We sell bench equipment to teaching and small clinical laboratories, and they keep asking for a thermal cycler for short runs. They have little bench space, usually under a shelf, so we need a compact cycler for 24 tubes.

1. It takes 24 tubes of 0.2 ml, three rows of eight at 9 mm pitch, loose or in strips. The tubes have a 17 degree cone, 6 mm across at 11 mm above the tip. They stand 16.5 mm (low-profile) or 21 mm (standard) to the top of the cap.
2. It holds any temperature from 4 to 95 °C. Between 55 and 95 °C it averages at least 4.5 °C/s heating and 4 °C/s cooling.
3. The caps are kept at 100 °C or more and pressed with 40 to 70 N in all, at either tube height, with nothing for the user to adjust.
4. The body is at most 180 mm wide, 190 deep and 260 high. Loading needs no room above it, and units stand side by side.
5. It weighs at most 3 kg without its supply.
6. One key press opens it and one closes it. Keys work with gloves, at under 5 N. Programs are set and read on the instrument.
7. No moving part within reach presses on a finger with more than 20 N.
8. It runs from the external 24 V, 9.2 A supply that we already buy, and draws at most 200 W. Power, serial and network sockets are at the back.
9. It is swabbed with 70% ethanol. Condensate or a spilt strip must not reach the electronics.
10. It meets IEC 61010-1 and 61010-2-010. A software fault must not overheat it.
11. We plan 1,500 a year at a middle price: cost matters, but not before speed.
12. We assemble and test in house and have a small machine shop. Regular suppliers cover castings, mouldings, sheet metal, turned and milled parts, extrusions, rubber, springs, printed labels, circuit boards and cable sets.

The designer's answer:

**What the brief comes down to**

Three needs pull against each other: fast ramps, a small body, and loading without room above. Ramp speed is a matter of mass. At 0.9 J/gK, every 10 g of aluminium block costs 36 W at 4 °C/s. The cap force of 40 to 70 N sets the load on everything between lid and chassis.

**Loading without room above**

A hinged lid swings up into the shelf. A lid that slides back stays inside the body, but the hand still has to come in from above. A drawer at the front avoids both.

The drawer could carry the block alone. The Peltier modules under it would then be unclamped and reclamped on every run, with nearly 2 kN. So the whole core travels: block, modules, heat sink and their board. The price is two moving cables, one of them carrying 7 A.

The stroke is 57 mm. It brings the back row's centres to 53 mm ahead of the chassis datum, where the upper edge of the housing's mouth lies at 48, so tubes drop straight in.

**A block light enough for two modules**

Holding 4 °C rules out a plain heater with a fan. One 40 mm module is rated to pump 85 W between equally warm faces at its full 10.5 A. At 7 A it pumps less, but a block hotter than the sink helps, so I size with 170 W for two. In series on 24 V each sees 12 V, below its 15.4 V limit, and one bridge drives both.

A solid block of this outline would weigh about 75 g, or 67 J/K, and 170 / 67 = 2.5 °C/s misses the target. I therefore mill pockets between the wells down to a 1 mm floor, and let each well rise out of the 7 mm body as a thin chimney. That leaves 14.6 cm³, about 39 g and 35 J/K, so 170 / 35 = 4.9 °C/s. The chimney rims are only 0.35 mm thick. The tubes wedge in the cone, with 0.9 mm of air under their tips.

**Clamping, sealing and cooling the core**

Eight M2.5 screws, four round each module, pull the block down at 240 N each: 1,920 N over 3,200 mm² is 0.6 MPa. Three disc springs under each head keep the load up as the stack grows and shrinks. Graphite pads let the faces slide.

Condensate would ruin the modules, so three silicone gaskets, each squeezed from 2 to 1.6 mm, close the space round them. A PPS retainer presses two of them and is itself held down by the drawer plate.

The sink is a sawn aluminium profile with 16 fins, 34 mm deep. Units stand side by side, so air enters through the floor at the front, runs along the fins and leaves at the back through a duct and a 60 mm fan. At half the fan's free flow, 0.009 m³/s, 180 W warms the air by about 17 K. The drip tray closes the channel, its rim 0.8 mm and its floor 3 mm below the fin tips, and roofs about half of the main board.

**Moving the drawer**

An aluminium plate, 116 mm wide, carries the core on two miniature profile rails. The 90 mm rails move and the 30.8 mm carriages stay on the chassis, so each carriage is fully engaged at both ends of travel, with 1.1 mm to spare. The carriages' middle lies 2.5 mm from the block's, so the lid's force passes almost straight into them. The left carriage sits on a tongue cut in the chassis wall, which gives sideways by whatever the folded width is off.

A gear motor drives a rack under the sink through a 16-tooth pinion. At 60 rpm the stroke takes 1.4 s. The pinion is not fixed to the shaft: a disc spring presses it on a brass collar with 55 N. Two faces at a friction of 0.2 and a 3.8 mm mean radius give 84 N mm, which is 13 N at the rack. The motor's rated 45 N mm gives 7 N there. If it pulls harder against a trapped finger, or someone shoves the drawer, the clutch slips and spares the gears.

**One cap force for two tube heights**

The heated platen hangs from a pressure bar on two shoulder screws, with a spring of 3.9 N/mm round each. If the bar always stopped at one height, 40 N on short tubes would become 40 + 4.5 × 7.8 = 75 N on tall ones, which is too much. Instead a pin on the platen trips a sensor on the bar once the springs have given 2 mm. With 5 mm of preload that is 2 × 7 × 3.9 = 55 N at either height.

A motor standing over the bar would be the simplest drive, but it needs about 20 mm more height under the keypad and pushes only at the middle. I lay the lead screw motor flat at the back. It pushes a yoke and two cam plates 20 mm forward, and their slots drive both ends of the bar 10 mm down. The 2:1 slope halves the screw's load to 28 N before friction.

At 105 °C the platen grows 0.15 mm between its screws, so the right-hand bush floats in a slot.

**Shell and panel**

The housing is one PC-ABS moulding with 2.5 mm walls and a 3.6 mm top, so a wet swab meets no joint between shell halves. The drawer front is separate and travels with the plate. Its struts lead a push into the ends of the fins.

The top slopes at 26 degrees. A PET overlay with embossed keys covers 22 small switches, and a clear spacer runs unbroken over display and lamp.

**How the pieces are made at 1,500 a year**

- Housing, drawer front, duct, tray, retainer, rack, pinion and cam plates repay moulds. They get draft, but for the 4 mm pinion and the rack's teeth.
- Chassis, lid deck, motor bracket and yoke are laser-cut, and all but the yoke folded. No tool is needed, and holes stay clear of the bends.
- Block, drawer plate and platen are milled, for flat seats and thin rims. Inside corners take a cutter's radius.
- The pressure bar is sawn from stock. Posts and clutch hub are turned.
- Gaskets, key spacer and badge are die-cut; the overlay is embossed hot and trimmed.
- Rails, motors, fan, modules, sensors, switches, display, warning label and fasteners are bought.

**Order of assembly**

The core is built on its sink: board, modules, block, gaskets, retainer, plate, rack and rails. Chassis, main board, fan and duct are joined before that; then the drawer slides in from the front, followed by the drip tray and the drive. The lid is built on its own deck and lowered between the walls. The cables go in along the way; housing, drawer front and keypad finish it.

**Check against the brief**

1. Tubes: met, 3 × 8 at 9 mm. Standard tubes pass under the mouth's edge with 1.8 mm to spare, so one left standing proud could catch; to be tested.
2. Temperature and ramps: to be tested. I estimate averages of 5.3 °C/s heating, where the modules' own losses help, and 4.7 cooling.
3. Caps: 55 N at both heights by calculation. The 25 W heater and the 105 °C setting are to be tested. So is a single strip in an outer row: it loads the platen 9 mm off the springs' line, and the bushes must take 55 × 9 = 495 N mm without jamming. A lone tube at a corner could tilt the platen and jam it, so it needs an empty one opposite; the buyer has yet to agree to that. If the force sensor fails, tall tubes see 2 × 12.5 × 3.9 = 98 N, over the 70 allowed; a second sensor, or a motor current that stalls the lid sooner, has to be worked out.
4. Size: met, 162 × 169 × 230 mm against 180 × 190 × 260, loaded from the front, with no vents in the sides.
5. Mass: estimated at 2.55 kg; to be weighed.
6. Keys: one press each way. About 4.3 N at full travel is an estimate to be tested. The 12 × 9.5 mm keys have still to be tried with gloves. Programs are set and read at the keypad and display.
7. Finger force: missed at the lid. At the drawer 13 N is calculated; to be tested, since friction scatters. The lid presses harder, and only sensors and the controller keep it still while the drawer is open. Before release, a switch closed only by the shut drawer must feed the lid motor's driver, so that no software fault can lower the lid on a finger. Its place, its overtravel where the drawer stops, its cable and a separate feed for that driver on the main board have still to be worked out; the model doesn't have this switch.
8. Power: the controller limits the draw to 180 W; to be tested. The sockets are at the back.
9. Spills: to be tested, as is 70% ethanol on the paint and the overlay's bonded edge. Gaskets, a rib on the plate and the tray catch what falls at the block. The tray is notched for the drawer motor, so what ran off the plate's sides could get down to the main board. The rib, 2 mm high, therefore runs along the back and both sides, and a spill leaves over the plate's front edge, at least 7 mm ahead of the board. No gasket closes the joint between plate and retainer, so the test must also show that nothing seeps through it to the core board.
10. Safety: missed at the sink; the rest is to be tested. The bridge driver's 12 V feed runs through a thermal fuse on the block, and the lid heater has its own. Neither guards the sink: if a fault stops the fan while the modules cool the block, the sink overheats first. A thermal cut-out on the sink, in the same feed, isn't in the model yet and must be added.
11. Cost: not costed.
12. Making: met for the made pieces, which all come from trades named in the brief; the in-house tests are still to be written.

Two weak spots come from my own trade-offs for size and simplicity, and both stay open. There is no manual release, so a power cut with the lid down keeps the tubes inside; I must ask the buyer whether one is wanted. The platen has no skirt: it loses heat at its edges, and a thin finger pushed in over the open drawer could touch it. A hot-surface label sits on the housing just above the mouth, but keeps no finger out: a flap that closes the gap over the open drawer has to be designed before release.

design.py (build123d, millimetres) builds the pieces and their assembly, and ends with product, the parts list, where each made piece names the folder of its shop programs. Its other words: bodies: what moves as one, the first standing still; joins: how the copies of a body hold; joints: a tree, each at 0 in the pose drawn; after: joints that move first; holds_by: the pair that keeps a setting, or hand, or load; lifts_off: kept on by its weight, or free to be pulled out; stops: copies that meet at the end of a range; loops: pins that close a linkage; couples: gears, screws, belts and cables; followers: pushed along until they touch; springs: their two ends; order: each copy with the way it comes from, and how far; show: about six seconds of the product at work; comes_out: pulls right out; along: threaded on before the wire is fixed; yearly: how many are made in a year; spec: the ratings, loads, sizes and flows of such a product; harnesses: wires and cables with their ends, holds and runs, cut to length. Part 1 of 2:

FILE: design.py
"""Compact 24-well thermal cycler with a motor drawer and a motor-driven heated lid."""
import functools
import math

from build123d import *


def tan(degrees):
    return math.tan(math.radians(degrees))


SIDES = (-1, 1)
UP, DOWN = (Align.CENTER, Align.CENTER, Align.MIN), (Align.CENTER, Align.CENTER, Align.MAX)
CUT = Mode.SUBTRACT
M3, M3_CLEAR, PILOT, CLINCH_D = 3, 3.4, 2.4, 4.2
WASHER_T, SMALL_WASHER_T = 0.8, 0.5
DRAFT = 0.6

# Housing
WALL, TOP_WALL, RIM_Z, HEIGHT, BACK_Y = 2.5, 3.6, 7, 230, 85
HALF_W, WIDEST_Y, SIDE_R = 81, 21, 260
BROW_X, BROW_Y, BROW_Z, BROW_R = 63, -36, 172, 5  # the corners where top and front meet
LEAN, BOW, BOW_AXIS_Y = 8.5, 3.7, 495  # the front leans back and is bowed
FOOT_Y, FOOT_Z, FOOT_ROOT_Z, FOOT_R, ROOT_R = -80.5, 17, 27, 4, 4
BEVEL, BEVEL_LOW_X, FOOT_X = 30, 65.5, 60
TOP_HALF_W, TOP_SIDE_R, TOP_BEVEL = 74, 205, 47
SLOPE = math.degrees(math.atan2(HEIGHT - BROW_Z, BACK_Y - BROW_Y))
TOP_L = math.hypot(HEIGHT - BROW_Z, BACK_Y - BROW_Y)
TOP = Plane(Location((0, BROW_Y, BROW_Z), (SLOPE, 0, 0)))
MOUTH_Z, MOUTH_H, MOUTH_W, MOUTH_LOW_W, SEAM = 45, 73.5, 127, 129.5, 0.9
STRUT_X, STRUT_Z, STRUT_W = 30, 54, 13
BADGE, BADGE_Z = (32, 9, 0.5), 140
WARNING, WARNING_Z = (14, 11, 0.25), 127  # just above the mouth, through which a finger could touch the hot platen
NOTCH_W, NOTCH_Z = 124, 95  # bares the sockets and the grille
FOOT_SCREWS = [(s * 45, -65) for s in SIDES]
BACK_SCREWS = [(s * 41, 102) for s in SIDES]

# Keypad, in the plane of the top
PAD_FRONT, PAD_CORNER, PAD_WIDEST, PAD_BACK = 4.5, (48, 7.5), (58, 69), (49, 130)
KEY_BOARD_T, SPACER_T, OVERLAY_T, EMBOSS = 0.8, 0.5, 0.28, 0.6
RECESS = KEY_BOARD_T + SPACER_T + OVERLAY_T
KEY_W, KEY_H, KEY_X, KEY_Y, KEY_PITCH, ROW_PITCH = 12, 9.5, -37.5, 16.6, 16.5, 13.8
ARROW_X, ARROW_REACH, SOFT_PITCH, SOFT_Y, POWER_KEY, LAMP = 26, 13, 17, 74.5, (-29, 122.5), (-38.5, 122.5)
ROWS = [KEY_Y + k * ROW_PITCH for k in range(4)]
OPEN_KEY = (ARROW_X + ARROW_REACH, ROWS[0])
KEYS = [OPEN_KEY, *[(KEY_X + k * KEY_PITCH, y) for y in ROWS for k in range(3)],
        (ARROW_X, ROWS[1]), (ARROW_X, ROWS[3]), *[(ARROW_X + s * ARROW_REACH, ROWS[2]) for s in SIDES],
        *[((k - 1.5) * SOFT_PITCH, SOFT_Y) for k in range(4)]]
SWITCHES = [*KEYS, POWER_KEY]
POWER_D, LAMP_D, LED_D, DOME_ROOM, KEY_TRAVEL = 8, 3, 2, 0.5, 0.25
SWITCH_H = 1  # 0.1 clear of the overlay
SWITCH_TOP = KEY_BOARD_T - RECESS + SWITCH_H
SCREEN_Y, SCREEN, WINDOW, DISPLAY = 99, (61, 30), (65, 33), (70, 41, 4)

# Drawer and thermal core, about the middle of the block
BLOCK_Y, STROKE = -5, 57  # the back row of wells comes clear of the housing
PLATE_W, PLATE_T, PLATE_Z, PLATE_BACK, ARM_W = 116, 10, 92, 78, 8
RELIEF, DAM_W, DAM_H, DAM_L = 2, 3, 2, 71  # the plate's gap over the core board, and the rib that keeps spills off its back and sides
FRAME, FRAME_OPENING, FRAME_H, FRAME_WALL = (98, 50, 10), (84, 35, 5), 13.9, 1.6
SKIRT, SKIRT_H, SKIRT_ROOF = (102, 56, 17.5), 7, 1.2  # the retainer's wider part under the plate
REBATE = (102.6, 57.6, 18.5)  # takes the skirt and its gate mark
PITCH, COLUMNS, WELL_ROWS = 9, 8, 3
WELL_D, WELL_DEPTH, WELL_CONE = 5.6, 10.6, 17
CHIMNEY_D, BLOCK_H, BODY, BODY_H, BODY_EDGE = 6.3, 11.5, (77, 32, 3), 7, 0.5
FLANGE, FLANGE_T = (88, 41, 4), 2
POCKET, POCKET_L, POCKET_R, EDGE_POCKET = 5.6, 7.6, 2, 3
POCKET_FLOOR = 1
MODULE, MODULE_T, MODULE_X, LEAD_X, LEAD_END, FOIL_T = 40, 3.3, 22.5, 15, 22.6, 0.2
SENSOR_D, SENSOR_IN, FUSE_Y = 1.5, 5, -4.5
BOARD_T, GASKET_T, GASKET_ROOM = 1.6, 2, 1.6
SINK_W, SINK_L, SINK_T, PEDESTAL = 104, 66, 8, (88, 50, 9.5)
FIN_H, FIN_ROOT, FIN_TIP, FIN_PITCH, FINS = 34, 1.5, 1.1, 4.6, 16
SINK_Z = PLATE_Z - BOARD_T
BLOCK_Z = SINK_Z + MODULE_T
MODULE_Z = SINK_Z - FOIL_T
FRAME_Z, REBATE_H = PLATE_Z + GASKET_ROOM, GASKET_ROOM + SKIRT_H
LIP_Z, LAND_R = BLOCK_Z + FLANGE_T + GASKET_ROOM - FRAME_Z, 2.9
# Four screws round each module, at 0.12 N m on three disc springs: 240 N each, 0.7 MPa with the gasket
BLOCK_SCREWS = [(s * MODULE_X + u * 8, t * 22.5) for s in SIDES for u in SIDES for t in SIDES]
EAR_R, CLAMP_DISC, DISCS = 3.2, (6, 2.7, 0.5, 0.67), 3  # a disc: outside, bore, thickness, height as fitted
SINK_SCREWS = [(s * 42.5, t * 29.5) for s in SIDES for t in SIDES]
FRONT_SCREWS = [(s * 20, -38) for s in SIDES]
CORE_TAB, CORE_BACK = 13, 70  # the core board's two tabs, each for a plug and a cable tie
CORE_TIE_X, CORE_TIE_Y = (SINK_W - CORE_TAB) / 2, CORE_BACK - 4
RAIL_L, RAIL_Y, RAIL_Z, RAIL_H, GUIDE_H = 90, 26, 97.5, 4.8, 8  # miniature profile rail 7
RAIL_HOLES = [15 * (k - 2.5) for k in range(6)]
CARRIAGE_Y = -7.5
CARRIAGE_HOLES = [(s * 6.5, t * 6) for s in SIDES for t in SIDES]
STOP_Y, FLAG_Y, FLAG_Z, FLAG_IN = 73.5, 28, 85.5, 5
TUBE_Z = BLOCK_Z + BLOCK_H + (6 - WELL_D) / 2 / tan(WELL_CONE / 2) - 11

# Drawer drive
GEAR_M, TEETH, RACK_TEETH, BACKLASH = 0.8, 16, 27, 0.16
PINION_R, TOOTH = GEAR_M * TEETH / 2, math.pi * GEAR_M
RACK_X, RACK_T, RACK_W, PINION_T, PINION_Y = 51.5, 4, 5, 4, -24
PINION_X, DRIVE_Z, PINION_GATE = RACK_X + PINION_R, 70.5, (0, 4.2, PINION_T - 0.6)
# Slip clutch: a disc spring presses the pinion on the hub's collar with 55 N; it slips at about 13 N on the drawer
HUB_D, COLLAR_D, COLLAR_H, HUB_L, SHIM_T, CLUTCH_DISC, CLIP_D, CLIP_T = 4.95, 10, 3.6, 10, 0.2, (10, 5.2, 0.25, 0.35), 4, 0.7
HUB_Z, CLIP_Z = SINK_Z - SINK_T - 0.7 - PINION_T - COLLAR_H, COLLAR_H + PINION_T + SHIM_T + CLUTCH_DISC[3]
RACK_SCREWS = [(41, s * 15) for s in SIDES]
BRACKET_L, BRACKET_H, BRACKET_REACH, BRACKET_SCREWS = 29, 16, 6, [(s * 9.5, -10) for s in SIDES]

# Chassis
SHEET, BEND_R, FLOOR_Z, STANDOFF = 1.5, 1.5, 8, 6
INSIDE_X = PLATE_W / 2 + GUIDE_H
OUTSIDE_X = INSIDE_X + SHEET
SIDE_FRONT, SIDE_TOP, REAR_Y, REAR_TOP, REAR_W = -40, 127, 83.8, 107, 126
NOSE = [(62, -52), (55, -73)]
FEET = [(s * 50, y) for s in SIDES for y in (-51, 72.5)]
MAIN_W, MAIN_FRONT, MAIN_BACK, MAIN_Z = 124, -36, 81, FLOOR_Z + STANDOFF
TRAY_POSTS, TRAY_POST_L = [(-55, -31), (44, -31)], 28
MAIN_SCREWS = [*TRAY_POSTS, (-57, 30), (57, 30), (-36, 72), (42, 74)]
INLET_X, SERIAL_X, NETWORK_X, INLET_PEG_Y, SERIAL_PEG_Y = -50, -11, 24, 77.3, 76
PORTS = [(INLET_X, 7, 16, 16), (SERIAL_X, 6.5, 32, 14), (NETWORK_X, 7, 18, 15)]  # x, height over the board, size
FAN, FAN_T, FAN_HOLES, FAN_Z = 60, 25, 50, 65
DUCT, DUCT_L, DUCT_WALL, DUCT_EAR_X = (75, 66, 4), 53.3, 1.8, 42
TRAY_Z, TRAY_H, TRAY_X, TRAY_FRONT, TRAY_NOTCH = MAIN_Z + BOARD_T + TRAY_POST_L, 4, 61, -39, (50.5, 2)
SIDE_WINDOWS, TONGUE_L, TONGUE_H = [(-10, 30), (56, 30)], 75, 17
FORK, FORK_GAP, FORK_SCREW = (11, 6.4, 11), 4.6, 9
DRAWER_FORKS = [BLOCK_Y + FLAG_Y, BLOCK_Y + FLAG_Y - STROKE]
LOOP_TIES, SENSOR_TIE = {-1: (16, 56), 1: (16, 68)}, (-14, 58)  # cable ties on the side walls: y, z
REAR_TIES, DECK_TIES = [(x, z) for x in (-55, 55) for z in (50, 88)], [(s * 56, 39) for s in SIDES]

# Lid
PLATEN, PLATEN_Z, HEATER = (86, 38, 5), 119, (66, 28, 0.4)
TAIL, TAIL_W, LID_FLAG_Y, LID_FLAG_L = (-24, 24), 14, -16, 28  # the platen's cable tie, and its pin for the force sensor
TAIL_HOLES = [(TAIL[0] + s * 3.5, TAIL[1]) for s in SIDES]
STUD_X, STUD_L, POST_X, POST_D, POST_L, BUSH_D = 38.5, 30, 28, 6, 34, 10
STUD_THREAD, SLEEVE_D, SLEEVE_FLANGE = 4, 7, 1
SLEEVE_SLOT = (SLEEVE_D + 0.5, SLEEVE_D + 0.1)  # the right bush, seated by its spring, slides along the bar as the hot platen grows
BAR, PIN_D, PIN_L, PIN_IN = (120, 15, 10), 5, 16, 12
SPRING_WIRE, SPRING_D, SPRING_COILS, SPRING_FREE, SPRING_L = 1, 8.5, 6, 24, STUD_L - BAR[2] - SLEEVE_FLANGE
BAR_Z = PLATEN_Z + PLATEN[2] + STUD_L - BAR[2] / 2
SQUEEZE, PLATEN_GIVE = BAR_Z - PLATEN_Z - LID_FLAG_L, 9
CAM_TRAVEL, LID_TRAVEL, CAM_T, CAM_X, PLAY = 20, 10, 3.8, 62.5, 0.25
GUIDE_Z, GUIDE_YS = BAR_Z + 9.5, (BLOCK_Y, BLOCK_Y + 24)
DECK_Z, DECK_FRONT, DECK_BACK, DECK_LOW, APRON_W = BAR_Z + 18, -18, 46, 114, 90
DECK_SCREWS = [(y, 121) for y in (-12, 36)]
STEPPER_Z, STEPPER_HOLES, LEAD = BAR_Z - 6, 31, 2
YOKE_Y, YOKE_T, YOKE_H, TENON, FINGER_X, NUT_HOLES = 34.5, 4, 14, 8, -36, 16
LID_FORKS = [YOKE_Y, YOKE_Y - CAM_TRAVEL - 1.5]  # the second stops the lid over an empty block


def front_y(z, x=0):
    """Where the bowed front lies at that height and width."""
    return BROW_Y - (BROW_Z - z) * tan(LEAN) - BOW * (1 - (x / BROW_X) ** 2)


BADGE_SEAT = Plane(Location((0, front_y(BADGE_Z) + 0.4, BADGE_Z), (90 - LEAN, 0, 0)))
WARNING_SEAT = Plane(Location((0, front_y(WARNING_Z) + 0.2, WARNING_Z), (90 - LEAN, 0, 0)))


def grown(outline, by):
    return outline[0] + 2 * by, outline[1] + 2 * by, outline[2] + by


def keypad_outline(more=0.0, back=0.0):
    corner, rear = (PAD_CORNER[0] + more, PAD_CORNER[1] - more), (PAD_BACK[0] + more, PAD_BACK[1] + more + back)
    with BuildSketch() as outline:
        with BuildLine():
            ThreePointArc((-corner[0], corner[1]), (0, PAD_FRONT - more), corner)
            for s in SIDES:
                ThreePointArc((s * corner[0], corner[1]), (s * (PAD_WIDEST[0] + more), PAD_WIDEST[1]), (s * rear[0], rear[1]))
            Line(rear, (-rear[0], rear[1]))
        make_face()
    return outline.sketch


def mouth_outline(less=0.0):
    low, high = MOUTH_Z + less, MOUTH_Z + MOUTH_H - less
    with BuildSketch() as outline:
        Polygon((less - MOUTH_LOW_W / 2, low), (MOUTH_LOW_W / 2 - less, low), (MOUTH_W / 2 - less, high), (less - MOUTH_W / 2, high), align=None)
    return outline.sketch


def bowed(profile, radii=()):
    """A side profile swung about the upright axis of the front's bow; radii: (corner, radius)."""
    with BuildPart() as swung:
        with BuildSketch(Plane.YZ) as side:
            Polygon(*profile, align=None)
            for corner, radius in radii:
                fillet(side.vertices().sort_by_distance(profile[corner])[0], radius)
        axis = Axis((0, BOW_AXIS_Y, 0), (0, 0, 1))
        revolve(side.sketch.rotate(axis, -13).faces(), axis, 26)
    return swung.part


@functools.cache
def housing_body(wall=0.0):
    """The housing's outer form or, with a wall, the room inside it."""
    low, drop, top = RIM_Z - wall, wall * 0.6, TOP.offset(-TOP_WALL if wall else 0)
    profile = [(FOOT_Y + wall - 0.4, 0), (100, 0), (100, 240), (front_y(240) + wall, 240),
               (front_y(FOOT_ROOT_Z - drop) + wall, FOOT_ROOT_Z - drop), (FOOT_Y + wall, FOOT_Z - drop)]
    brow, root = Vector(BROW_X, BROW_Y, BROW_Z), Vector(BEVEL_LOW_X, front_y(FOOT_ROOT_Z, BEVEL_LOW_X), FOOT_ROOT_Z)
    toe = Vector(FOOT_X, FOOT_Y + 3, FOOT_Z)
    with BuildPart() as bevel:  # runs down the front's edge and on along the foot
        with Locations((75, -45, -5)):
            Box(50, 100, 210, align=UP)
        for normal in ((brow - root).cross(Vector(-1, -tan(BEVEL), 0)), (root - toe).cross(Vector(-1, 0, 1))):
            split(bisect_by=Plane(root, z_dir=normal).offset(-wall))
    with BuildPart() as body:
        add(bowed(profile, [(4, ROOT_R + wall), (5, max(FOOT_R - wall, 1))]))
        split(bisect_by=top, keep=Keep.BOTTOM)
        fillet(body.edges().sort_by_distance((0, front_y(BROW_Z), BROW_Z))[0], BROW_R - wall)
        split(bisect_by=Plane((0, BACK_Y - wall, HEIGHT), z_dir=(0, -1, -tan(DRAFT))))
        for s in SIDES:
            with Locations(Location((s * (HALF_W - SIDE_R), WIDEST_Y, low), 90)):
                Cone(SIDE_R - wall, SIDE_R - wall - HEIGHT * tan(DRAFT), HEIGHT, align=UP, mode=Mode.INTERSECT)
            for depth in (-3, 230):  # the top's side bevels steepen toward the back
                with BuildSketch(TOP.offset(-depth - 0.7 * wall)):
                    with Locations(Location((s * (TOP_HALF_W - TOP_SIDE_R), TOP_L / 2 - 1 - 1.15 * depth), 90)):
                        Circle(TOP_SIDE_R + depth / tan(TOP_BEVEL) - 0.7 * wall)
            loft(mode=Mode.INTERSECT)
        add([bevel.part, bevel.part.mirror(Plane.YZ)], mode=CUT)
    return body.part


def housing_bosses():
    with BuildPart() as bosses:
        with Locations(*[(x, y, FLOOR_Z + SHEET) for x, y in FOOT_SCREWS]):
            Cone(3.2, 3.4, 16, align=UP)
            Cone(PILOT / 2, PILOT / 2 - 0.1, 10.5, align=UP, mode=CUT)
        add(housing_body(WALL / 2), mode=Mode.INTERSECT)
    return bosses.part


def housing_recess():
    floor = TOP.offset(-RECESS)
    with BuildPart() as recess:
        for plane, outline in ((floor, keypad_outline(0.2)), (TOP.offset(0.4), keypad_outline(0.4, 1))):
            with BuildSketch(plane):
                add(outline)
        loft()
        with BuildSketch(Plane(floor.from_local_coords((0, SCREEN_Y + 0.6)) + (0, 0, 14))):  # for display, plug and lamp
            RectangleRounded(DISPLAY[0] + 3, DISPLAY[1] - 0.5, 1)
            with Locations((36, -2)):
                RectangleRounded(32, 32, 2)
            with Locations((LAMP[0], 20)):
                RectangleRounded(9, 7, 1)
        extrude(amount=-30, taper=1)
    return recess.part


def housing_mouth():
    with BuildPart() as mouth:
        with BuildSketch(Plane.XZ.offset(38)):
            add(mouth_outline(0.1))
        extrude(amount=25, taper=DRAFT)
        with BuildSketch(BADGE_SEAT):
            RectangleRounded(BADGE[0] + 0.4, BADGE[1] + 0.4, 2)
        extrude(amount=1, taper=-15)
        with BuildSketch(WARNING_SEAT):
            RectangleRounded(WARNING[0] + 0.4, WARNING[1] + 0.4, 1.5)
        extrude(amount=1, taper=-15)
    return mouth.part


def housing_notch():
    with BuildPart() as notch:
        with BuildSketch(Plane.XZ.offset(0.5 - REAR_Y)):
            RectangleRounded(NOTCH_W, 2 * NOTCH_Z, 6)
            with Locations(BACK_SCREWS):
                Circle(2)
        extrude(amount=-6, taper=-1)
    return notch.part


def make_housing():
    with BuildPart() as housing:
        add(housing_body())
        add(housing_body(WALL), mode=CUT)
        add(housing_bosses())
        for opening in (housing_recess(), housing_mouth(), housing_notch()):
            add(opening, mode=CUT)
    return housing.part


def make_badge():
    with BuildPart() as badge:
        with BuildSketch():
            RectangleRounded(*BADGE[:2], 1.8)
        extrude(amount=BADGE[2])
    return badge.part


def make_warning_label():
    with BuildPart() as label:
        with BuildSketch():
            RectangleRounded(*WARNING[:2], 1.3)
        extrude(amount=WARNING[2])
    return label.part


def behind_front(depth):
    """All that lies more than depth behind the bowed front."""
    return bowed([(front_y(0) + depth, 0), (20, 0), (20, 160), (front_y(160) + depth, 160)])


def drawer_front_moulding():
    top, chamfer_h, rim, rib = MOUTH_Z + MOUTH_H - SEAM, 2.5, 4, 1.4
    with BuildPart() as front:
        with BuildSketch(Plane.XZ.offset(38)):
            add(mouth_outline(rim))
        extrude(amount=25, taper=-DRAFT)
        with BuildSketch(Plane.XZ.offset(38)):
            add(mouth_outline(rim + rib))
        extrude(amount=25, taper=DRAFT, mode=CUT)
        add(behind_front(WALL + 3), mode=CUT)
        with BuildSketch(Plane.XZ.offset(SINK_L / 2 - BLOCK_Y + 1)):  # tongues under the drawer plate
            with Locations([(x, PLATE_Z + RELIEF - 1.07) for x, _ in FRONT_SCREWS]):
                Rectangle(30, 2)
        extrude(amount=13, taper=-0.5)
        with BuildSketch(Plane.XZ.offset(SINK_L / 2 - BLOCK_Y + 0.1)):  # struts lead a push into the ends of the fins
            with Locations([(s * STRUT_X, STRUT_Z) for s in SIDES]):
                Rectangle(STRUT_W, rib)
        extrude(amount=20, taper=-0.5)
        add(behind_front(1), mode=Mode.INTERSECT)
        with BuildPart():
            add(bowed([(front_y(40), 40), (front_y(40) + WALL, 40), (front_y(top + 1) + WALL, top + 1),
                       (front_y(top + 1) + WALL - 0.2, top + 1), (front_y(top - chamfer_h), top - chamfer_h)]))
            with BuildSketch(Plane.XZ.offset(40)):
                add(mouth_outline(SEAM))
            extrude(amount=25, taper=DRAFT, mode=Mode.INTERSECT)
    return front.part


def make_drawer_front():
    with BuildPart() as front:
        add(drawer_front_moulding())
        with Locations([(x, BLOCK_Y + y, PLATE_Z + RELIEF) for x, y in FRONT_SCREWS]):
            Hole(M3_CLEAR / 2, 3)
    return front.part


def key_domes(z, less=0.0):
    """The embossed keys, standing on height z."""
    with BuildPart() as key:
        for rise in (0, EMBOSS):
            with BuildSketch(Plane.XY.offset(z + rise)):
                Ellipse(KEY_W / 2 - less - rise, KEY_H / 2 - less - rise)
        loft()
    with BuildPart() as domes:
        with Locations(KEYS):
            add(key.part)
        with Locations((*POWER_KEY, z)):
            Cone(POWER_D / 2 - less, POWER_D / 2 - less - EMBOSS, EMBOSS, align=UP)
    return domes.part


def make_overlay():
    with BuildPart() as overlay:
        with BuildSketch():
            add(keypad_outline())
            with Locations((0, SCREEN_Y)):
                RectangleRounded(*WINDOW, 1.1, mode=CUT)
            with Locations(LAMP):
                Circle(LAMP_D / 2, mode=CUT)
        extrude(amount=OVERLAY_T)
        add(key_domes(OVERLAY_T))
        add(key_domes(0, 0.1), mode=CUT)
    return overlay.part


def make_key_spacer():
    """A clear sheet, bonded all over; it runs unbroken over display and lamp, and closes round each switch."""
    with BuildPart() as spacer:
        with BuildSketch():
            add(keypad_outline())
            with Locations(KEYS):  # wider than the keys, so that the film can give
                Ellipse(KEY_W / 2 + DOME_ROOM, KEY_H / 2 + DOME_ROOM, mode=CUT)
            with Locations(POWER_KEY):
                Circle(POWER_D / 2 + DOME_ROOM, mode=CUT)
        extrude(amount=SPACER_T)
    return spacer.part


def make_key_board():
    with BuildPart() as board:
        with BuildSketch():
            add(keypad_outline())
            with Locations((0, SCREEN_Y)):
                RectangleRounded(*SCREEN, 1, mode=CUT)
            with Locations(LAMP):
                Circle(LED_D / 2 + 0.05, mode=CUT)
        extrude(amount=KEY_BOARD_T)
    return board.part


def make_main_board():
    with BuildPart() as board:
        with BuildSketch():
            with Locations((0, (MAIN_FRONT + MAIN_BACK) / 2)):
                RectangleRounded(MAIN_W, MAIN_BACK - MAIN_FRONT, 2)
            for places, d in ((MAIN_SCREWS, M3_CLEAR), ([(INLET_X + s * 4.2, INLET_PEG_Y) for s in SIDES], 3),
                              ([(SERIAL_X + s * 12.5, SERIAL_PEG_Y) for s in SIDES], 3.2)):
                with Locations(places):
                    Circle(d / 2, mode=CUT)
        extrude(amount=BOARD_T)
    return board.part


def make_core_board():
    with BuildPart() as board:
        with BuildSketch() as outline:
            with Locations((0, (CORE_BACK - SINK_L / 2) / 2)):
                Rectangle(SINK_W, CORE_BACK + SINK_L / 2)
            with Locations((0, SINK_L)):
                Rectangle(SINK_W - 2 * CORE_TAB, SINK_L, mode=CUT)
            Rectangle(2 * MODULE_X + MODULE + 1, MODULE + 1, mode=CUT)
            fillet(outline.vertices(), 1)
            with Locations([(x, 0) for x, y in BLOCK_SCREWS if y > 0]):
                SlotCenterToCenter(2 * BLOCK_SCREWS[1][1], M3_CLEAR, rotation=90, mode=CUT)
            with Locations([(s * CORE_TIE_X, CORE_TIE_Y) for s in SIDES]), GridLocations(5, 0, 2, 1):
                SlotOverall(4, 1.6, rotation=90, mode=CUT)
            with Locations(SINK_SCREWS):
                Circle(M3_CLEAR / 2, mode=CUT)
        extrude(amount=BOARD_T)
    return board.part


def blind_hole(d, depth, core, core_depth):
    """A tapped or reamed hole from z = 0 upward, with the drilled hole and its point beyond it."""
    with BuildPart() as hole:
        Cylinder(d / 2, depth, align=UP)
        Cylinder(core / 2, core_depth, align=UP)
        with Locations((0, 0, core_depth)):
            Cone(core / 2, 0, 0.3 * core, align=UP)
    return hole.part


SHORT_THREAD, PLATE_THREAD, POST_THREAD = (3, 4.8, 2.5, 5.5), (3, 7, 2.5, 8), (3, 6, 2.5, 8)
CLAMP_THREAD, RAIL_THREAD = (2.5, 5.1, 2.05, 5.9), (2, 4.5, 1.6, 5.2)


def block_flange():
    with BuildSketch() as flange:
        RectangleRounded(*FLANGE)
        with Locations([(x, 0) for x, y in BLOCK_SCREWS if y > 0]):
            SlotCenterToCenter(2 * BLOCK_SCREWS[1][1], 2 * EAR_R, rotation=90)
        fillet([v for v in flange.vertices() if abs(abs(v.Y) - FLANGE[1] / 2) < 0.01 and abs(v.X) < MODULE_X + LEAD_X], 1.5)
    return flange.sketch


def make_block():
    with BuildPart() as block:
        extrude(block_flange(), FLANGE_T)
        with BuildSketch():
            RectangleRounded(*BODY)
        extrude(amount=BODY_H)
        chamfer(block.edges().group_by(Axis.Z)[-1], BODY_EDGE)
        with BuildSketch(Plane.XY.offset(POCKET_FLOOR)):  # pockets lower the mass that is heated
            with GridLocations(PITCH, PITCH, COLUMNS - 1, WELL_ROWS - 1):
                RectangleRounded(POCKET, POCKET, POCKET_R)
                SlotOverall(POCKET_L, 2 * POCKET_R)
            with GridLocations(PITCH, WELL_ROWS * PITCH, COLUMNS - 1, 2):
                SlotOverall(POCKET_L, EDGE_POCKET)
            with GridLocations(COLUMNS * PITCH, PITCH, 2, WELL_ROWS - 1):
                SlotOverall(POCKET_L, EDGE_POCKET, rotation=90)
            with GridLocations(COLUMNS * PITCH, WELL_ROWS * PITCH, 2, 2):
                Circle(EDGE_POCKET / 2)
        extrude(amount=BODY_H, mode=CUT)
        with Locations((0, 0, BLOCK_H)), GridLocations(PITCH, PITCH, COLUMNS, WELL_ROWS):
            Cylinder(CHIMNEY_D / 2, BLOCK_H - BODY_H, align=DOWN)
            Cone(WELL_D / 2 - WELL_DEPTH * tan(WELL_CONE / 2), WELL_D / 2, WELL_DEPTH, align=DOWN, mode=CUT)
        with Locations(BLOCK_SCREWS):
            Hole(1.5)
        add(blind_hole(SENSOR_D, SENSOR_IN, SENSOR_D, SENSOR_IN), mode=CUT)  # for the sensor, between the middle wells
    return block.part


def gasket(outer, inner):
    with BuildPart() as ring:
        with BuildSketch():
            RectangleRounded(*outer)
            RectangleRounded(*inner, mode=CUT)
        extrude(amount=GASKET_T)
    return ring.part


def make_block_gasket():
    return gasket(grown(FRAME_OPENING, 1.8), grown(BODY, 0.2))


def make_board_gasket():  # one on each face of the core board
    return gasket(grown(SKIRT, 0.2), grown(SKIRT, -2.1))


def retainer_room():
    with BuildPart() as room:
        for outline, height in ((FRAME, FRAME_H - FRAME_WALL), (SKIRT, SKIRT_H - SKIRT_ROOF)):
            with BuildSketch():
                RectangleRounded(*grown(outline, -FRAME_WALL))
            extrude(amount=height, taper=1)
        with BuildSketch(Plane.XY.offset(LIP_Z)):  # leaves the lip that presses the block's gasket
            RectangleRounded(*grown(FRAME_OPENING, FRAME_WALL + 0.1))
        extrude(amount=FRAME_H, taper=-1, mode=CUT)
    return room.part


def make_retainer():
    with BuildPart() as retainer:
        for outline, height in ((FRAME, FRAME_H), (SKIRT, SKIRT_H)):
            with BuildSketch():
                RectangleRounded(*outline)
            extrude(amount=height, taper=1)
        with BuildSketch():
            RectangleRounded(*FRAME_OPENING)
        extrude(amount=FRAME_H, taper=-1, mode=CUT)
        crown = retainer.faces().sort_by(Axis.Z)[-1]
        fillet(crown.edges(), 2)
        add(retainer_room(), mode=CUT)
    return retainer.part


def plate_outline():
    half = PLATE_W / 2
    corner, middle = (front_y(PLATE_Z + PLATE_T, x) + WALL + 0.5 - BLOCK_Y for x in (half, 0))
    with BuildSketch() as outline:
        with BuildLine():
            Polyline((half, corner), (half, PLATE_BACK), (-half, PLATE_BACK), (-half, corner))
            ThreePointArc((-half, corner), (0, middle), (half, corner))
        make_face()
        with Locations((0, SINK_L)):  # two arms pass the duct
            RectangleRounded(PLATE_W - 2 * ARM_W, SINK_L, 5.5, mode=CUT)
    return outline.sketch


def make_drawer_plate():
    half = PLATE_W / 2
    with BuildPart() as plate:
        with BuildSketch(Plane.XY.offset(RELIEF)):
            add(plate_outline())
            RectangleRounded(*grown(FRAME, 0.2), mode=CUT)
        extrude(amount=PLATE_T - RELIEF)
        with Locations(SINK_SCREWS):  # only these lands touch the core board, where it has no copper
            Cylinder(LAND_R, RELIEF, align=UP)
        with BuildSketch(Plane.XY.offset(PLATE_T)):  # the rib is open to the front, where a spill may leave
            with Locations((0, SINK_L / 2)):
                Rectangle(PLATE_W, DAM_L, align=(Align.CENTER, Align.MAX))
            with Locations((0, SINK_L / 2 - DAM_W)):
                RectangleRounded(PLATE_W - 2 * DAM_W, 2 * DAM_L, 3, align=(Align.CENTER, Align.MAX), mode=CUT)
        extrude(amount=DAM_H)
        with BuildSketch():
            RectangleRounded(*REBATE)
        extrude(amount=REBATE_H, mode=CUT)
        under, side = blind_hole(*PLATE_THREAD), blind_hole(*RAIL_THREAD)
        with Locations(SINK_SCREWS + FRONT_SCREWS):
            add(under, mode=CUT)
        with Locations([Location((s * half, RAIL_Y + y, RAIL_Z - PLATE_Z), (0, -90 * s, 0)) for s in SIDES for y in RAIL_HOLES]):
            add(side, mode=CUT)
        with Locations(Location((half, STOP_Y, RAIL_Z - PLATE_Z), (0, 90, 0))):
            Hole(M3 / 2, ARM_W)
    return plate.part


def sink_section():
    with BuildSketch() as section:
        Rectangle(SINK_W, SINK_T, align=(Align.CENTER, Align.MAX))
        with Locations((0, -SINK_T)), GridLocations(FIN_PITCH, 0, FINS, 1):
            Polygon((-FIN_ROOT / 2, 0), (-FIN_TIP / 2, -FIN_H), (FIN_TIP / 2, -FIN_H), (FIN_ROOT / 2, 0), align=None)
    return section.sketch


def make_heat_sink():
    with BuildPart() as sink:
        with BuildSketch(Plane.XZ):
            add(sink_section())
        extrude(amount=SINK_L / 2, both=True)
        with BuildSketch():  # leaves a pedestal for the modules and four lands that limit the gasket's squeeze
            Rectangle(SINK_W, SINK_L)
            RectangleRounded(*PEDESTAL, mode=CUT)
            with Locations(SINK_SCREWS):
                Circle(LAND_R, mode=CUT)
        extrude(amount=-GASKET_ROOM, mode=CUT)
        Box(*PEDESTAL[:2], 2 * FOIL_T, align=DOWN, mode=CUT)
        with Locations(SINK_SCREWS):
            Hole(M3_CLEAR / 2)
        tapped, clamp, seat = blind_hole(*SHORT_THREAD), blind_hole(*CLAMP_THREAD), blind_hole(2.98, FLAG_IN, 2.8, FLAG_IN + 0.5)
        with Locations([(x, y, -SINK_T) for x, y in RACK_SCREWS]):  # blind, as they lie inside the seal
            add(tapped, mode=CUT)
        with Locations([facing(x, y, -2 * FOIL_T, "-Z") for x, y in BLOCK_SCREWS]):
            add(clamp, mode=CUT)
        with Locations(Location((-SINK_W / 2, FLAG_Y, FLAG_Z - SINK_Z), (0, 90, 0))):
            add(seat, mode=CUT)
    return sink.part


def make_rack():
    first = PINION_Y - BLOCK_Y - 1.5 * TOOTH
    root, tip, half = -1.25 * GEAR_M, 0.9 * GEAR_M, TOOTH / 4 - BACKLASH / 4
    with BuildPart() as rack:
        with BuildSketch():
            with Locations((RACK_X - RACK_W, first - TOOTH / 2)):
                Rectangle(RACK_W + root, RACK_TEETH * TOOTH, align=Align.MIN)
            with Locations([(x + 2, y) for x, y in RACK_SCREWS]):
                RectangleRounded(12, 8, 2)
        extrude(amount=-RACK_T, taper=DRAFT)
        with BuildSketch():
            with Locations([(RACK_X, first + k * TOOTH) for k in range(RACK_TEETH)]):
                Polygon(*[(x, s * (half - x * tan(20))) for x, s in ((root - 0.1, -1), (tip, -1), (tip, 1), (root - 0.1, 1))], align=None)
        extrude(amount=-RACK_T)
        with Locations(RACK_SCREWS):
            Hole(M3_CLEAR / 2)
    return rack.part


def make_clutch_hub():
    r, collar, groove, low, high = HUB_D / 2, COLLAR_D / 2, CLIP_D / 2, CLIP_Z - 0.05, CLIP_Z + CLIP_T
    with BuildPart() as hub:
        with BuildSketch(Plane.XZ):
            Polygon((0, 0), (collar, 0), (collar, COLLAR_H), (r, COLLAR_H), (r, low), (groove, low), (groove, high), (r, high),
                    (r, HUB_L - 0.3), (r - 0.3, HUB_L), (0, HUB_L), align=None)
        revolve()
        Hole(1.51)
        with Locations(facing(0, collar, COLLAR_H / 2, "+Y")):  # M2, for the set screw on the shaft's flat
            Hole(1, collar)
    return hub.part


def make_pinion():
    base, root, tip = PINION_R * math.cos(math.radians(20)), PINION_R - 1.25 * GEAR_M, PINION_R + GEAR_M

    def flank(r, side):
        involute = lambda radius: math.tan(a := math.acos(min(base / radius, 1))) - a
        angle = (TOOTH - BACKLASH) / 4 / PINION_R + involute(PINION_R) - involute(r)
        return r * math.cos(angle), side * r * math.sin(angle)

    with BuildSketch() as tooth:
        with BuildLine():
            for s in SIDES:
                ThreePointArc(flank(base, s), flank(PINION_R + 0.1, s), flank(tip, s))
            Line(flank(tip, -1), flank(tip, 1))
            Polyline(flank(base, -1), flank(root - 0.2, -1), flank(root - 0.2, 1), flank(base, 1))
        make_face()
    with BuildPart() as pinion:
        with BuildSketch():
            Circle(root)
            with PolarLocations(0, TEETH):
                add(tooth.sketch)
        extrude(amount=PINION_T)
        Hole(HUB_D / 2 + 0.1)
        with Locations(PINION_GATE):  # sinks the gate mark under the clutch face
            Cone(0.9, 1.1, 1, align=UP, mode=CUT)
    return pinion.part


def bend(length):
    """A right-angle bend along y, about the origin, from -z round to +x."""
    with BuildPart() as corner:
        with BuildSketch(Plane.XZ):
            Circle(BEND_R + SHEET)
            Circle(BEND_R, mode=CUT)
            Rectangle(5, 5, align=(Align.MIN, Align.MAX), mode=Mode.INTERSECT)
        extrude(amount=length / 2, both=True)
    return corner.part


BEND = BEND_R + SHEET  # from a bend's outer corner to the flat


def chassis_floor():
    half = [(OUTSIDE_X - BEND, REAR_Y - BEND), (OUTSIDE_X - BEND, SIDE_FRONT), (OUTSIDE_X - BEND - 2, SIDE_FRONT), *NOSE]
    with BuildSketch() as floor:
        Polygon(*[(-x, y) for x, y in half], *half[::-1], align=None)
        with Locations((0, -59.5)), GridLocations(7, 0, 11, 1):  # air inlet
            SlotOverall(22, 5, rotation=90, mode=CUT)
        for places, d in ((MAIN_SCREWS, 4.2), (FOOT_SCREWS, 3.8), ([(x, y + BLOCK_Y) for x, y in FRONT_SCREWS], 7)):
            with Locations(places):
                Circle(d / 2, mode=CUT)
    return floor.sketch


def chassis_side(side):
    low, back = FLOOR_Z + BEND, REAR_Y - BEND
    holes = [([(CARRIAGE_Y + y, RAIL_Z + z) for y, z in CARRIAGE_HOLES], 2.4), (DECK_SCREWS, 3.8)]
    if side > 0:
        holes += [([(PINION_Y + y, DRIVE_Z + z) for y, z in BRACKET_SCREWS], M3_CLEAR)]
    else:
        holes += [([(y, FLAG_Z - FORK_SCREW) for y in DRAWER_FORKS], CLINCH_D), ([(y, FLAG_Z) for y in DRAWER_FORKS], 2.2)]
    with BuildSketch() as wall:
        Polygon((SIDE_FRONT, low), (back - 1, low), (back - 1, REAR_TOP), (DECK_BACK, SIDE_TOP), (DECK_FRONT, SIDE_TOP), (SIDE_FRONT, PLATE_Z), align=None)
        with Locations([Location(LOOP_TIES[side], 90)] + [Location(SENSOR_TIE)] * (side < 0)), GridLocations(5, 0, 2, 1):
            Rectangle(2, 4, mode=CUT)
        with Locations(SIDE_WINDOWS):  # let air in over the main board, and bare its fuse and plugs
            RectangleRounded(24, 20, 3, mode=CUT)
        if side > 0:  # the slot's ends stop the drawer
            with Locations((BLOCK_Y + STOP_Y - STROKE / 2, RAIL_Z)):
                RectangleRounded(STROKE + 4, 5.5, 1, mode=CUT)
        else:  # this carriage floats: its tongue gives sideways by what the folded width is off
            with Locations((CARRIAGE_Y - 11 + TONGUE_L, RAIL_Z)):
                Rectangle(TONGUE_L + SHEET, TONGUE_H + 2 * SHEET, align=(Align.MAX, Align.CENTER), mode=CUT)
                Rectangle(TONGUE_L, TONGUE_H, align=(Align.MAX, Align.CENTER))
        for places, d in holes:
            with Locations(places):
                Circle(d / 2, mode=CUT)
    return wall.sketch


def chassis_rear():
    with BuildSketch() as wall:
        with Locations((0, FLOOR_Z + BEND)):
            Rectangle(REAR_W - 2, REAR_TOP - FLOOR_Z - BEND, align=(Align.CENTER, Align.MIN))
        for x in range(-24, 25, 6):  # grille
            with Locations((x, FAN_Z)):
                SlotOverall(round(2 * math.sqrt(28.5 ** 2 - x ** 2)), 4.4, rotation=90, mode=CUT)
        with Locations((0, FAN_Z)):
            with GridLocations(FAN_HOLES, FAN_HOLES, 2, 2):
                Circle(2.6, mode=CUT)
            with GridLocations(2 * DUCT_EAR_X, 0, 2, 1):
                Circle(M3_CLEAR / 2, mode=CUT)
        with Locations(BACK_SCREWS):
            Circle(CLINCH_D / 2, mode=CUT)
        for x, z, w, h in PORTS:
            with Locations((x, MAIN_Z + BOARD_T + z)):
                RectangleRounded(w, h, 1, mode=CUT)
        with Locations(REAR_TIES), GridLocations(5, 0, 2, 1):
            Rectangle(2, 4, mode=CUT)
    return wall.sketch


def make_chassis():
    length = REAR_Y - BEND - 1 - SIDE_FRONT
    with BuildPart() as chassis:
        for plane, face in ((Plane.XY.offset(FLOOR_Z), chassis_floor()), (Plane.XZ.offset(-REAR_Y), chassis_rear()),
                            (Plane.YZ.offset(-OUTSIDE_X), chassis_side(-1)), (Plane.YZ.offset(INSIDE_X), chassis_side(1))):
            with BuildSketch(plane):
                add(face)
            extrude(amount=SHEET)
        for s in SIDES:
            add(Location((s * (OUTSIDE_X - BEND), SIDE_FRONT + length / 2, FLOOR_Z + BEND), 90 - 90 * s) * bend(length))
        add(Location((0, REAR_Y - BEND, FLOOR_Z + BEND), 90) * bend(REAR_W - 2))
    return chassis.part


DECK_L = DECK_BACK - BEND - DECK_FRONT


def deck_top():
    with BuildSketch() as top:
        with Locations((0, DECK_FRONT + DECK_L / 2)):
            Rectangle(2 * (INSIDE_X - BEND), DECK_L)
        with Locations((0, DECK_BACK - BEND)), GridLocations(APRON_W + 2, 0, 2, 1):  # bend reliefs
            SlotOverall(4, 2, rotation=90, mode=CUT)
        with Locations(DECK_TIES), GridLocations(5, 0, 2, 1):
            Rectangle(2, 4, mode=CUT)
        for places, d in (([(s * POST_X, BLOCK_Y) for s in SIDES], M3_CLEAR), ([(FINGER_X, y) for y in LID_FORKS], 2.2),
                          ([(FINGER_X - FORK_SCREW, y) for y in LID_FORKS], CLINCH_D)):
            with Locations(places):
                Circle(d / 2, mode=CUT)
    return top.sketch


def deck_side():
    with BuildSketch() as side:
        with Locations((DECK_FRONT, DECK_LOW)):
            Rectangle(DECK_L, DECK_Z - BEND_R - DECK_LOW, align=Align.MIN)
        for places, d in ((DECK_SCREWS, M3_CLEAR), ([(y, GUIDE_Z) for y in GUIDE_YS], 3.1)):
            with Locations(places):
                Circle(d / 2, mode=CUT)
    return side.sketch


def deck_apron():  # NEMA 17 seat
    with BuildSketch() as apron:
        with Locations((0, DECK_LOW)):
            Rectangle(APRON_W, DECK_Z - BEND_R - DECK_LOW, align=(Align.CENTER, Align.MIN))
        with Locations((0, STEPPER_Z)):
            Circle(11.2, mode=CUT)
            with GridLocations(STEPPER_HOLES, STEPPER_HOLES, 2, 2):
                Circle(M3_CLEAR / 2, mode=CUT)
    return apron.sketch


def make_lid_deck():
    with BuildPart() as deck:
        for plane, face in ((Plane.XY.offset(DECK_Z), deck_top()), (Plane.XZ.offset(-DECK_BACK), deck_apron()),
                            (Plane.YZ.offset(-INSIDE_X), deck_side()), (Plane.YZ.offset(INSIDE_X - SHEET), deck_side())):
            with BuildSketch(plane):
                add(face)
            extrude(amount=SHEET)
        for s in SIDES:
            add(Location((s * (INSIDE_X - BEND), DECK_FRONT + DECK_L / 2, DECK_Z - BEND_R), (180, 0, 90 - 90 * s)) * bend(DECK_L))
        add(Location((0, DECK_BACK - BEND, DECK_Z - BEND_R), (180, 0, -90)) * bend(APRON_W))
    return deck.part


def bracket_shelf():
    with BuildSketch() as shelf:
        with Locations((-BRACKET_REACH, 0)):
            Rectangle(BRACKET_REACH + INSIDE_X - PINION_X - BEND, BRACKET_L, align=(Align.MIN, Align.CENTER))
        Circle(2.1, mode=CUT)
        with GridLocations(0, 9, 1, 2):
            Circle(0.9, mode=CUT)
    return shelf.sketch


def bracket_leg():
    with BuildSketch() as leg:
        with Locations((0, -BEND_R)):
            Rectangle(BRACKET_L, BRACKET_H - BEND_R, align=(Align.CENTER, Align.MAX))
        with Locations(BRACKET_SCREWS):
            Circle(CLINCH_D / 2, mode=CUT)
    return leg.sketch


def make_motor_bracket():
    with BuildPart() as bracket:
        for plane, face in ((Plane.XY, bracket_shelf()), (Plane.YZ.offset(INSIDE_X - PINION_X - SHEET), bracket_leg())):
            with BuildSketch(plane):
                add(face)
            extrude(amount=SHEET)
        add(Location((INSIDE_X - PINION_X - BEND, 0, -BEND_R), (180, 0, 0)) * bend(BRACKET_L))
    return bracket.part


def duct_room():
    with BuildPart() as room:
        with BuildSketch():
            RectangleRounded(*grown(DUCT, -DUCT_WALL))
        extrude(amount=DUCT_L - DUCT_WALL, taper=1)
        with BuildSketch():  # notch for the fan's leads
            with Locations((DUCT[0] / 2, -22)):
                Rectangle(8, 7)
        extrude(amount=9, taper=5)
    return room.part


def make_duct():
    with BuildPart() as duct:
        with BuildSketch():
            RectangleRounded(*DUCT)
        extrude(amount=DUCT_L, taper=1)
        with BuildSketch():
            Rectangle(2 * DUCT_EAR_X, DUCT_WALL)
            with GridLocations(2 * DUCT_EAR_X, 0, 2, 1):
                Circle(3.2)
        extrude(amount=9, taper=DRAFT)
        add(duct_room(), mode=CUT)
        with BuildSketch(Plane.XY.offset(DUCT_L)):  # faces the fins; its sill carries the drip tray
            with Locations((0, TRAY_Z - FAN_Z - 0.1)):
                RectangleRounded(DUCT[0] - 6.5, SINK_Z - SINK_T - TRAY_Z, 2, align=(Align.CENTER, Align.MIN))
        extrude(amount=-DUCT_WALL, taper=3, mode=CUT)
        with GridLocations(2 * DUCT_EAR_X, 0, 2, 1):
            Hole(PILOT / 2)
    return duct.part


def tray_outline():
    back, (notch_x, notch_y), tongue = REAR_Y - SHEET - DUCT_L - 0.4, TRAY_NOTCH, DUCT[0] / 2 - 6
    with BuildSketch() as outline:
        Polygon((-TRAY_X, TRAY_FRONT), (notch_x, TRAY_FRONT), TRAY_NOTCH, (TRAY_X, notch_y), (TRAY_X, back), (tongue, back),
                (tongue, back + 6), (-tongue, back + 6), (-tongue, back), (-TRAY_X, back), align=None)
        fillet([v for v in outline.vertices() if (round(abs(v.X), 1), round(v.Y, 1)) != (tongue, round(back, 1))], 2.5)
    return outline.sketch


def tray_room():
    with BuildPart() as room:
        with BuildSketch(Plane.XY.offset(TRAY_H)):
            offset(tray_outline(), -DUCT_WALL, mode=Mode.ADD)
            with Locations((-45, TRAY_FRONT)):  # drains ahead of the main board
                Rectangle(6, 8)
        extrude(amount=DUCT_WALL - TRAY_H, taper=3)
    return room.part


def make_drip_tray():  # roofs the main board, and closes the fins' tips so that the air runs their whole length
    with BuildPart() as tray:
        extrude(tray_outline(), TRAY_H, taper=1)
        add(tray_room(), mode=CUT)
        with Locations(TRAY_POSTS):
            Hole(1.8)
    return tray.part


def platen_outline():
    with BuildSketch() as outline:
        Rectangle(*PLATEN[:2])
        with Locations((TAIL[0], 0)):
            Rectangle(TAIL_W, TAIL[1] + 4, align=(Align.CENTER, Align.MIN))
        fillet(outline.vertices(), 3.5)
    return outline.sketch


def make_platen():
    with BuildPart() as platen:
        extrude(platen_outline(), PLATEN[2])
        for places, d in (([(s * STUD_X, 0) for s in SIDES], STUD_THREAD), (TAIL_HOLES, 2.8), ([(0, LID_FLAG_Y)], 2.98)):
            with Locations(places):
                Hole(d / 2)
    return platen.part


def make_pressure_bar():
    with BuildPart() as bar:
        Box(*BAR)
        for x, d in ((-POST_X, BUSH_D), (POST_X, BUSH_D), (-STUD_X, SLEEVE_D)):
            with Locations((x, 0)):
                Hole(d / 2 - 0.01)
        with BuildSketch():
            with Locations((STUD_X, 0)):
                SlotOverall(*SLEEVE_SLOT)
        extrude(amount=BAR[2], both=True, mode=CUT)
        for x, hole in ((0, blind_hole(2.2, 2, 2.2, 2)), (-FORK_SCREW, blind_hole(*SHORT_THREAD))):  # the force sensor's peg and screw
            add(facing(x, -BAR[1] / 2, 0, "+Y") * hole, mode=CUT)
        seat = blind_hole(PIN_D - 0.02, PIN_IN, 4.8, PIN_IN + 0.5)
        with Locations([Location((s * BAR[0] / 2, 0, 0), (0, -90 * s, 0)) for s in SIDES]):
            add(seat, mode=CUT)
    return bar.part


def make_guide_post():
    r = (POST_D - 0.05) / 2
    with BuildPart() as post:
        with BuildSketch(Plane.XZ):
            Polygon((0, 0), (r - 0.3, 0), (r, 0.3), (r, POST_L - 0.8), (r - 0.3, POST_L), (0, POST_L), align=None)
        revolve()
        add(blind_hole(*POST_THREAD), mode=CUT)
    return post.part


def make_cam_plate():  # about the raised pin; x runs to the back
    guide, span = GUIDE_Z - BAR_Z, GUIDE_YS[1] - GUIDE_YS[0] + CAM_TRAVEL
    with BuildPart() as cam:
        with BuildSketch():
            with Locations((span / 2, (guide - LID_TRAVEL) / 2)):
                RectangleRounded(span + 12, guide + LID_TRAVEL + 12, 3)
        extrude(amount=CAM_T / 2, taper=DRAFT, both=True)
        with BuildSketch():
            SlotCenterPoint((CAM_TRAVEL / 2, -LID_TRAVEL / 2), (-0.4, 0.2), PIN_D + PLAY)
            with Locations((span / 2, guide)):  # its ends stop the carriage
                RectangleRounded(span + 4, 4 + PLAY, 1.9)
            with Locations((YOKE_Y - BLOCK_Y, STEPPER_Z - BAR_Z)):
                Rectangle(YOKE_T + PLAY, TENON + 2 * PLAY)  # the yoke floats, and lines up with the screw
        extrude(amount=CAM_T / 2, taper=-DRAFT, both=True, mode=CUT)
    return cam.part


def make_yoke():
    with BuildPart() as yoke:
        with BuildSketch():
            Rectangle(2 * CAM_X - CAM_T - 2 * PLAY, YOKE_H)
            Rectangle(2 * CAM_X + CAM_T - 1, TENON)
            Circle(12.5)
            with Locations((FINGER_X, 0)):  # trips the fork sensors
                Rectangle(3, 19, align=(Align.CENTER, Align.MIN))
            Circle(5.3, mode=CUT)
            with GridLocations(NUT_HOLES, 0, 2, 1):
                Circle(M3 / 2, mode=CUT)
        extrude(amount=YOKE_T)
    return yoke.part


def ring(outer, bore, height):
    with BuildPart() as part:
        Cylinder(outer / 2, height, align=UP)
        if bore:
            Hole(bore / 2)
    return part.part


def make_lid_spring():
    return ring(SPRING_D, SPRING_D - 2 * SPRING_WIRE, SPRING_L)




def screw(d, length, head_d, head_h, key=0.0, crown=0.2, shoulder=0):
    """A screw with a hexagon socket, or else a cross recess; a shoulder is one size over the thread."""
    with BuildPart() as part:
        with Locations((0, 0, shoulder)):
            Cylinder(head_d / 2, head_h, align=UP)
        fillet(part.edges().sort_by(Axis.Z)[-1], crown)
        if shoulder:
            Cylinder(d / 2 + 0.49, shoulder, align=UP)
        Cylinder(d / 2, length, align=DOWN)
        chamfer(part.edges().sort_by(Axis.Z)[0], 0.12 * d)
        with BuildSketch(Plane.XY.offset(shoulder + head_h)):
            if key:
                RegularPolygon(key / 2, 6, major_radius=False)
            else:
                Rectangle(d, d / 4)
                Rectangle(d / 4, d)
        extrude(amount=-0.55 * head_h, mode=CUT)
    return part.part


def make_set_screw():
    with BuildPart() as grub:
        Cylinder(1, 3, align=DOWN)
        chamfer(grub.edges().sort_by(Axis.Z)[0], 0.24)
        with BuildSketch():
            RegularPolygon(0.45, 6, major_radius=False)
        extrude(amount=-1.2, mode=CUT)
    return grub.part


def make_lock_nut():
    with BuildPart() as nut:
        with BuildSketch():
            RegularPolygon(2.75, 6, major_radius=False)
        extrude(amount=2.8)
        Cylinder(2.6, 3.9, align=UP)
        Hole(M3 / 2)
    return nut.part


def make_clinch_nut():
    with BuildPart() as nut:
        Cylinder(3.15, 1.5, align=UP)
        Cylinder(CLINCH_D / 2, 0.9, align=DOWN)
        Hole(M3 / 2)
    return nut.part


def disc_spring(outer, bore, thickness, height):
    with BuildPart() as disc:
        with BuildSketch(Plane.XZ):
            Polygon((outer / 2, 0), (outer / 2, thickness), (bore / 2, height), (bore / 2, height - thickness), align=None)
        revolve()
    return disc.part


def make_clip():
    with BuildPart() as clip:
        Cylinder(4.5, CLIP_T, align=UP)
        Hole(CLIP_D / 2)
        Box(5, 0.84 * CLIP_D, 2, align=(Align.MIN, Align.CENTER, Align.CENTER), mode=CUT)
    return clip.part


def make_platen_bush():
    with BuildPart() as bush:
        Cylinder(SLEEVE_D / 2, BAR[2] - 0.2, align=UP)
        Cylinder(5.5, SLEEVE_FLANGE, align=DOWN)
        Hole(2.54)
    return bush.part


def make_tray_post():
    with BuildPart() as post:
        with BuildSketch():
            RegularPolygon(2.75, 6, major_radius=False)
        extrude(amount=TRAY_POST_L)
        Cylinder(M3 / 2, 6, align=DOWN)
        with Locations((0, 0, TRAY_POST_L)):
            Hole(M3 / 2, 7)
    return post.part


def rail_section(play=0.0):
    w, waist = 3.5 + play, 2.9 + play
    half = [(w, -play), (w, 2.2), (waist, 2.8), (waist, 3.3), (w, 3.8), (w, RAIL_H + play)]
    with BuildSketch() as section:
        Polygon(*half, *[(-x, y) for x, y in half[::-1]], align=None)
    return section.sketch


def make_rail():
    with BuildPart() as rail:
        with BuildSketch(Plane.XZ):
            add(rail_section())
        extrude(amount=RAIL_L / 2, both=True)
        with Locations([(0, y, RAIL_H) for y in RAIL_HOLES]):
            CounterBoreHole(1.2, 2.1, 2.3)
    return rail.part


def make_rail_carriage():
    with BuildPart() as carriage:
        with Locations((0, 0, 1.5)):
            Box(17, 21.8, GUIDE_H - 1.5, align=UP)
            Box(16.5, 30.8, GUIDE_H - 1.8, align=UP)
        with BuildSketch(Plane.XZ):
            add(rail_section(0.05))
        extrude(amount=16, both=True, mode=CUT)
        with Locations([(x, y, GUIDE_H) for y, x in CARRIAGE_HOLES]):
            Hole(1, 2.5)
    return carriage.part


def soldered_part(size, lead_x, lead_d, reach, top):
    """A flat body that reaches up to top, with two leads that end on the core board."""
    with BuildPart() as part:
        with Locations((0, 0, top)):
            Box(*size, align=DOWN)
        with Locations([Location((s * lead_x, 0, BOARD_T + lead_d / 2), (-90, 0, 0)) for s in SIDES]):
            Box(lead_d, lead_d, reach, align=UP)
    return part.part

def make_block_sensor():
    """A bead, potted in the block's bore; its leads are bonded along the sole, so that they draw no heat from it."""
    wire, edge, drop = 0.3, FLANGE[1] / 2, PLATE_Z - BLOCK_Z
    with BuildPart() as sensor:
        Cylinder(SENSOR_D / 2 - 0.03, SENSOR_IN - 0.2, align=UP)
        with BuildSketch(*[Plane.YZ.offset(s * 0.5 - wire / 2) for s in SIDES]):
            Polygon((-wire / 2, 1), (-wire / 2, -wire), (edge, -wire), (edge, drop), (LEAD_END, drop), (LEAD_END, drop + wire),
                    (edge + wire, drop + wire), (edge + wire, 0), (wire / 2, 0), (wire / 2, 1), align=None)
        extrude(amount=wire)
    return sensor.part


def make_gear_motor():
    with BuildPart() as motor:
        with BuildSketch():
            Circle(6)
            Rectangle(10, 12, mode=Mode.INTERSECT)
        extrude(amount=-24)
        Box(10, 12, 9, align=DOWN)
        Cylinder(2, 0.8, align=UP)
        Hole(1.53, 4.5)
        with GridLocations(0, 9, 1, 2):
            Hole(0.8, 2)
        with Locations((0, 0, -24)), GridLocations(0, 8, 1, 2):
            Box(1.8, 0.4, 3, align=DOWN)
    return motor.part


def make_gear_motor_shaft():
    with BuildPart() as shaft:
        with Locations((0, 0, 10)):
            Cylinder(1.5, 14.5, align=DOWN)
        with Locations((0, 2, 1)):  # the flat, 2.5 over it
            Box(3, 2, 9, align=UP, mode=CUT)
    return shaft.part


def make_stepper():
    with BuildPart() as motor:
        Box(42.3, 42.3, 34, align=DOWN)
        chamfer(motor.edges().filter_by(Axis.Z), 4.5)
        Cylinder(11, 2, align=UP)
        Hole(4.05, 10)
        with GridLocations(STEPPER_HOLES, STEPPER_HOLES, 2, 2):
            Hole(M3 / 2, 4.5)
    return motor.part
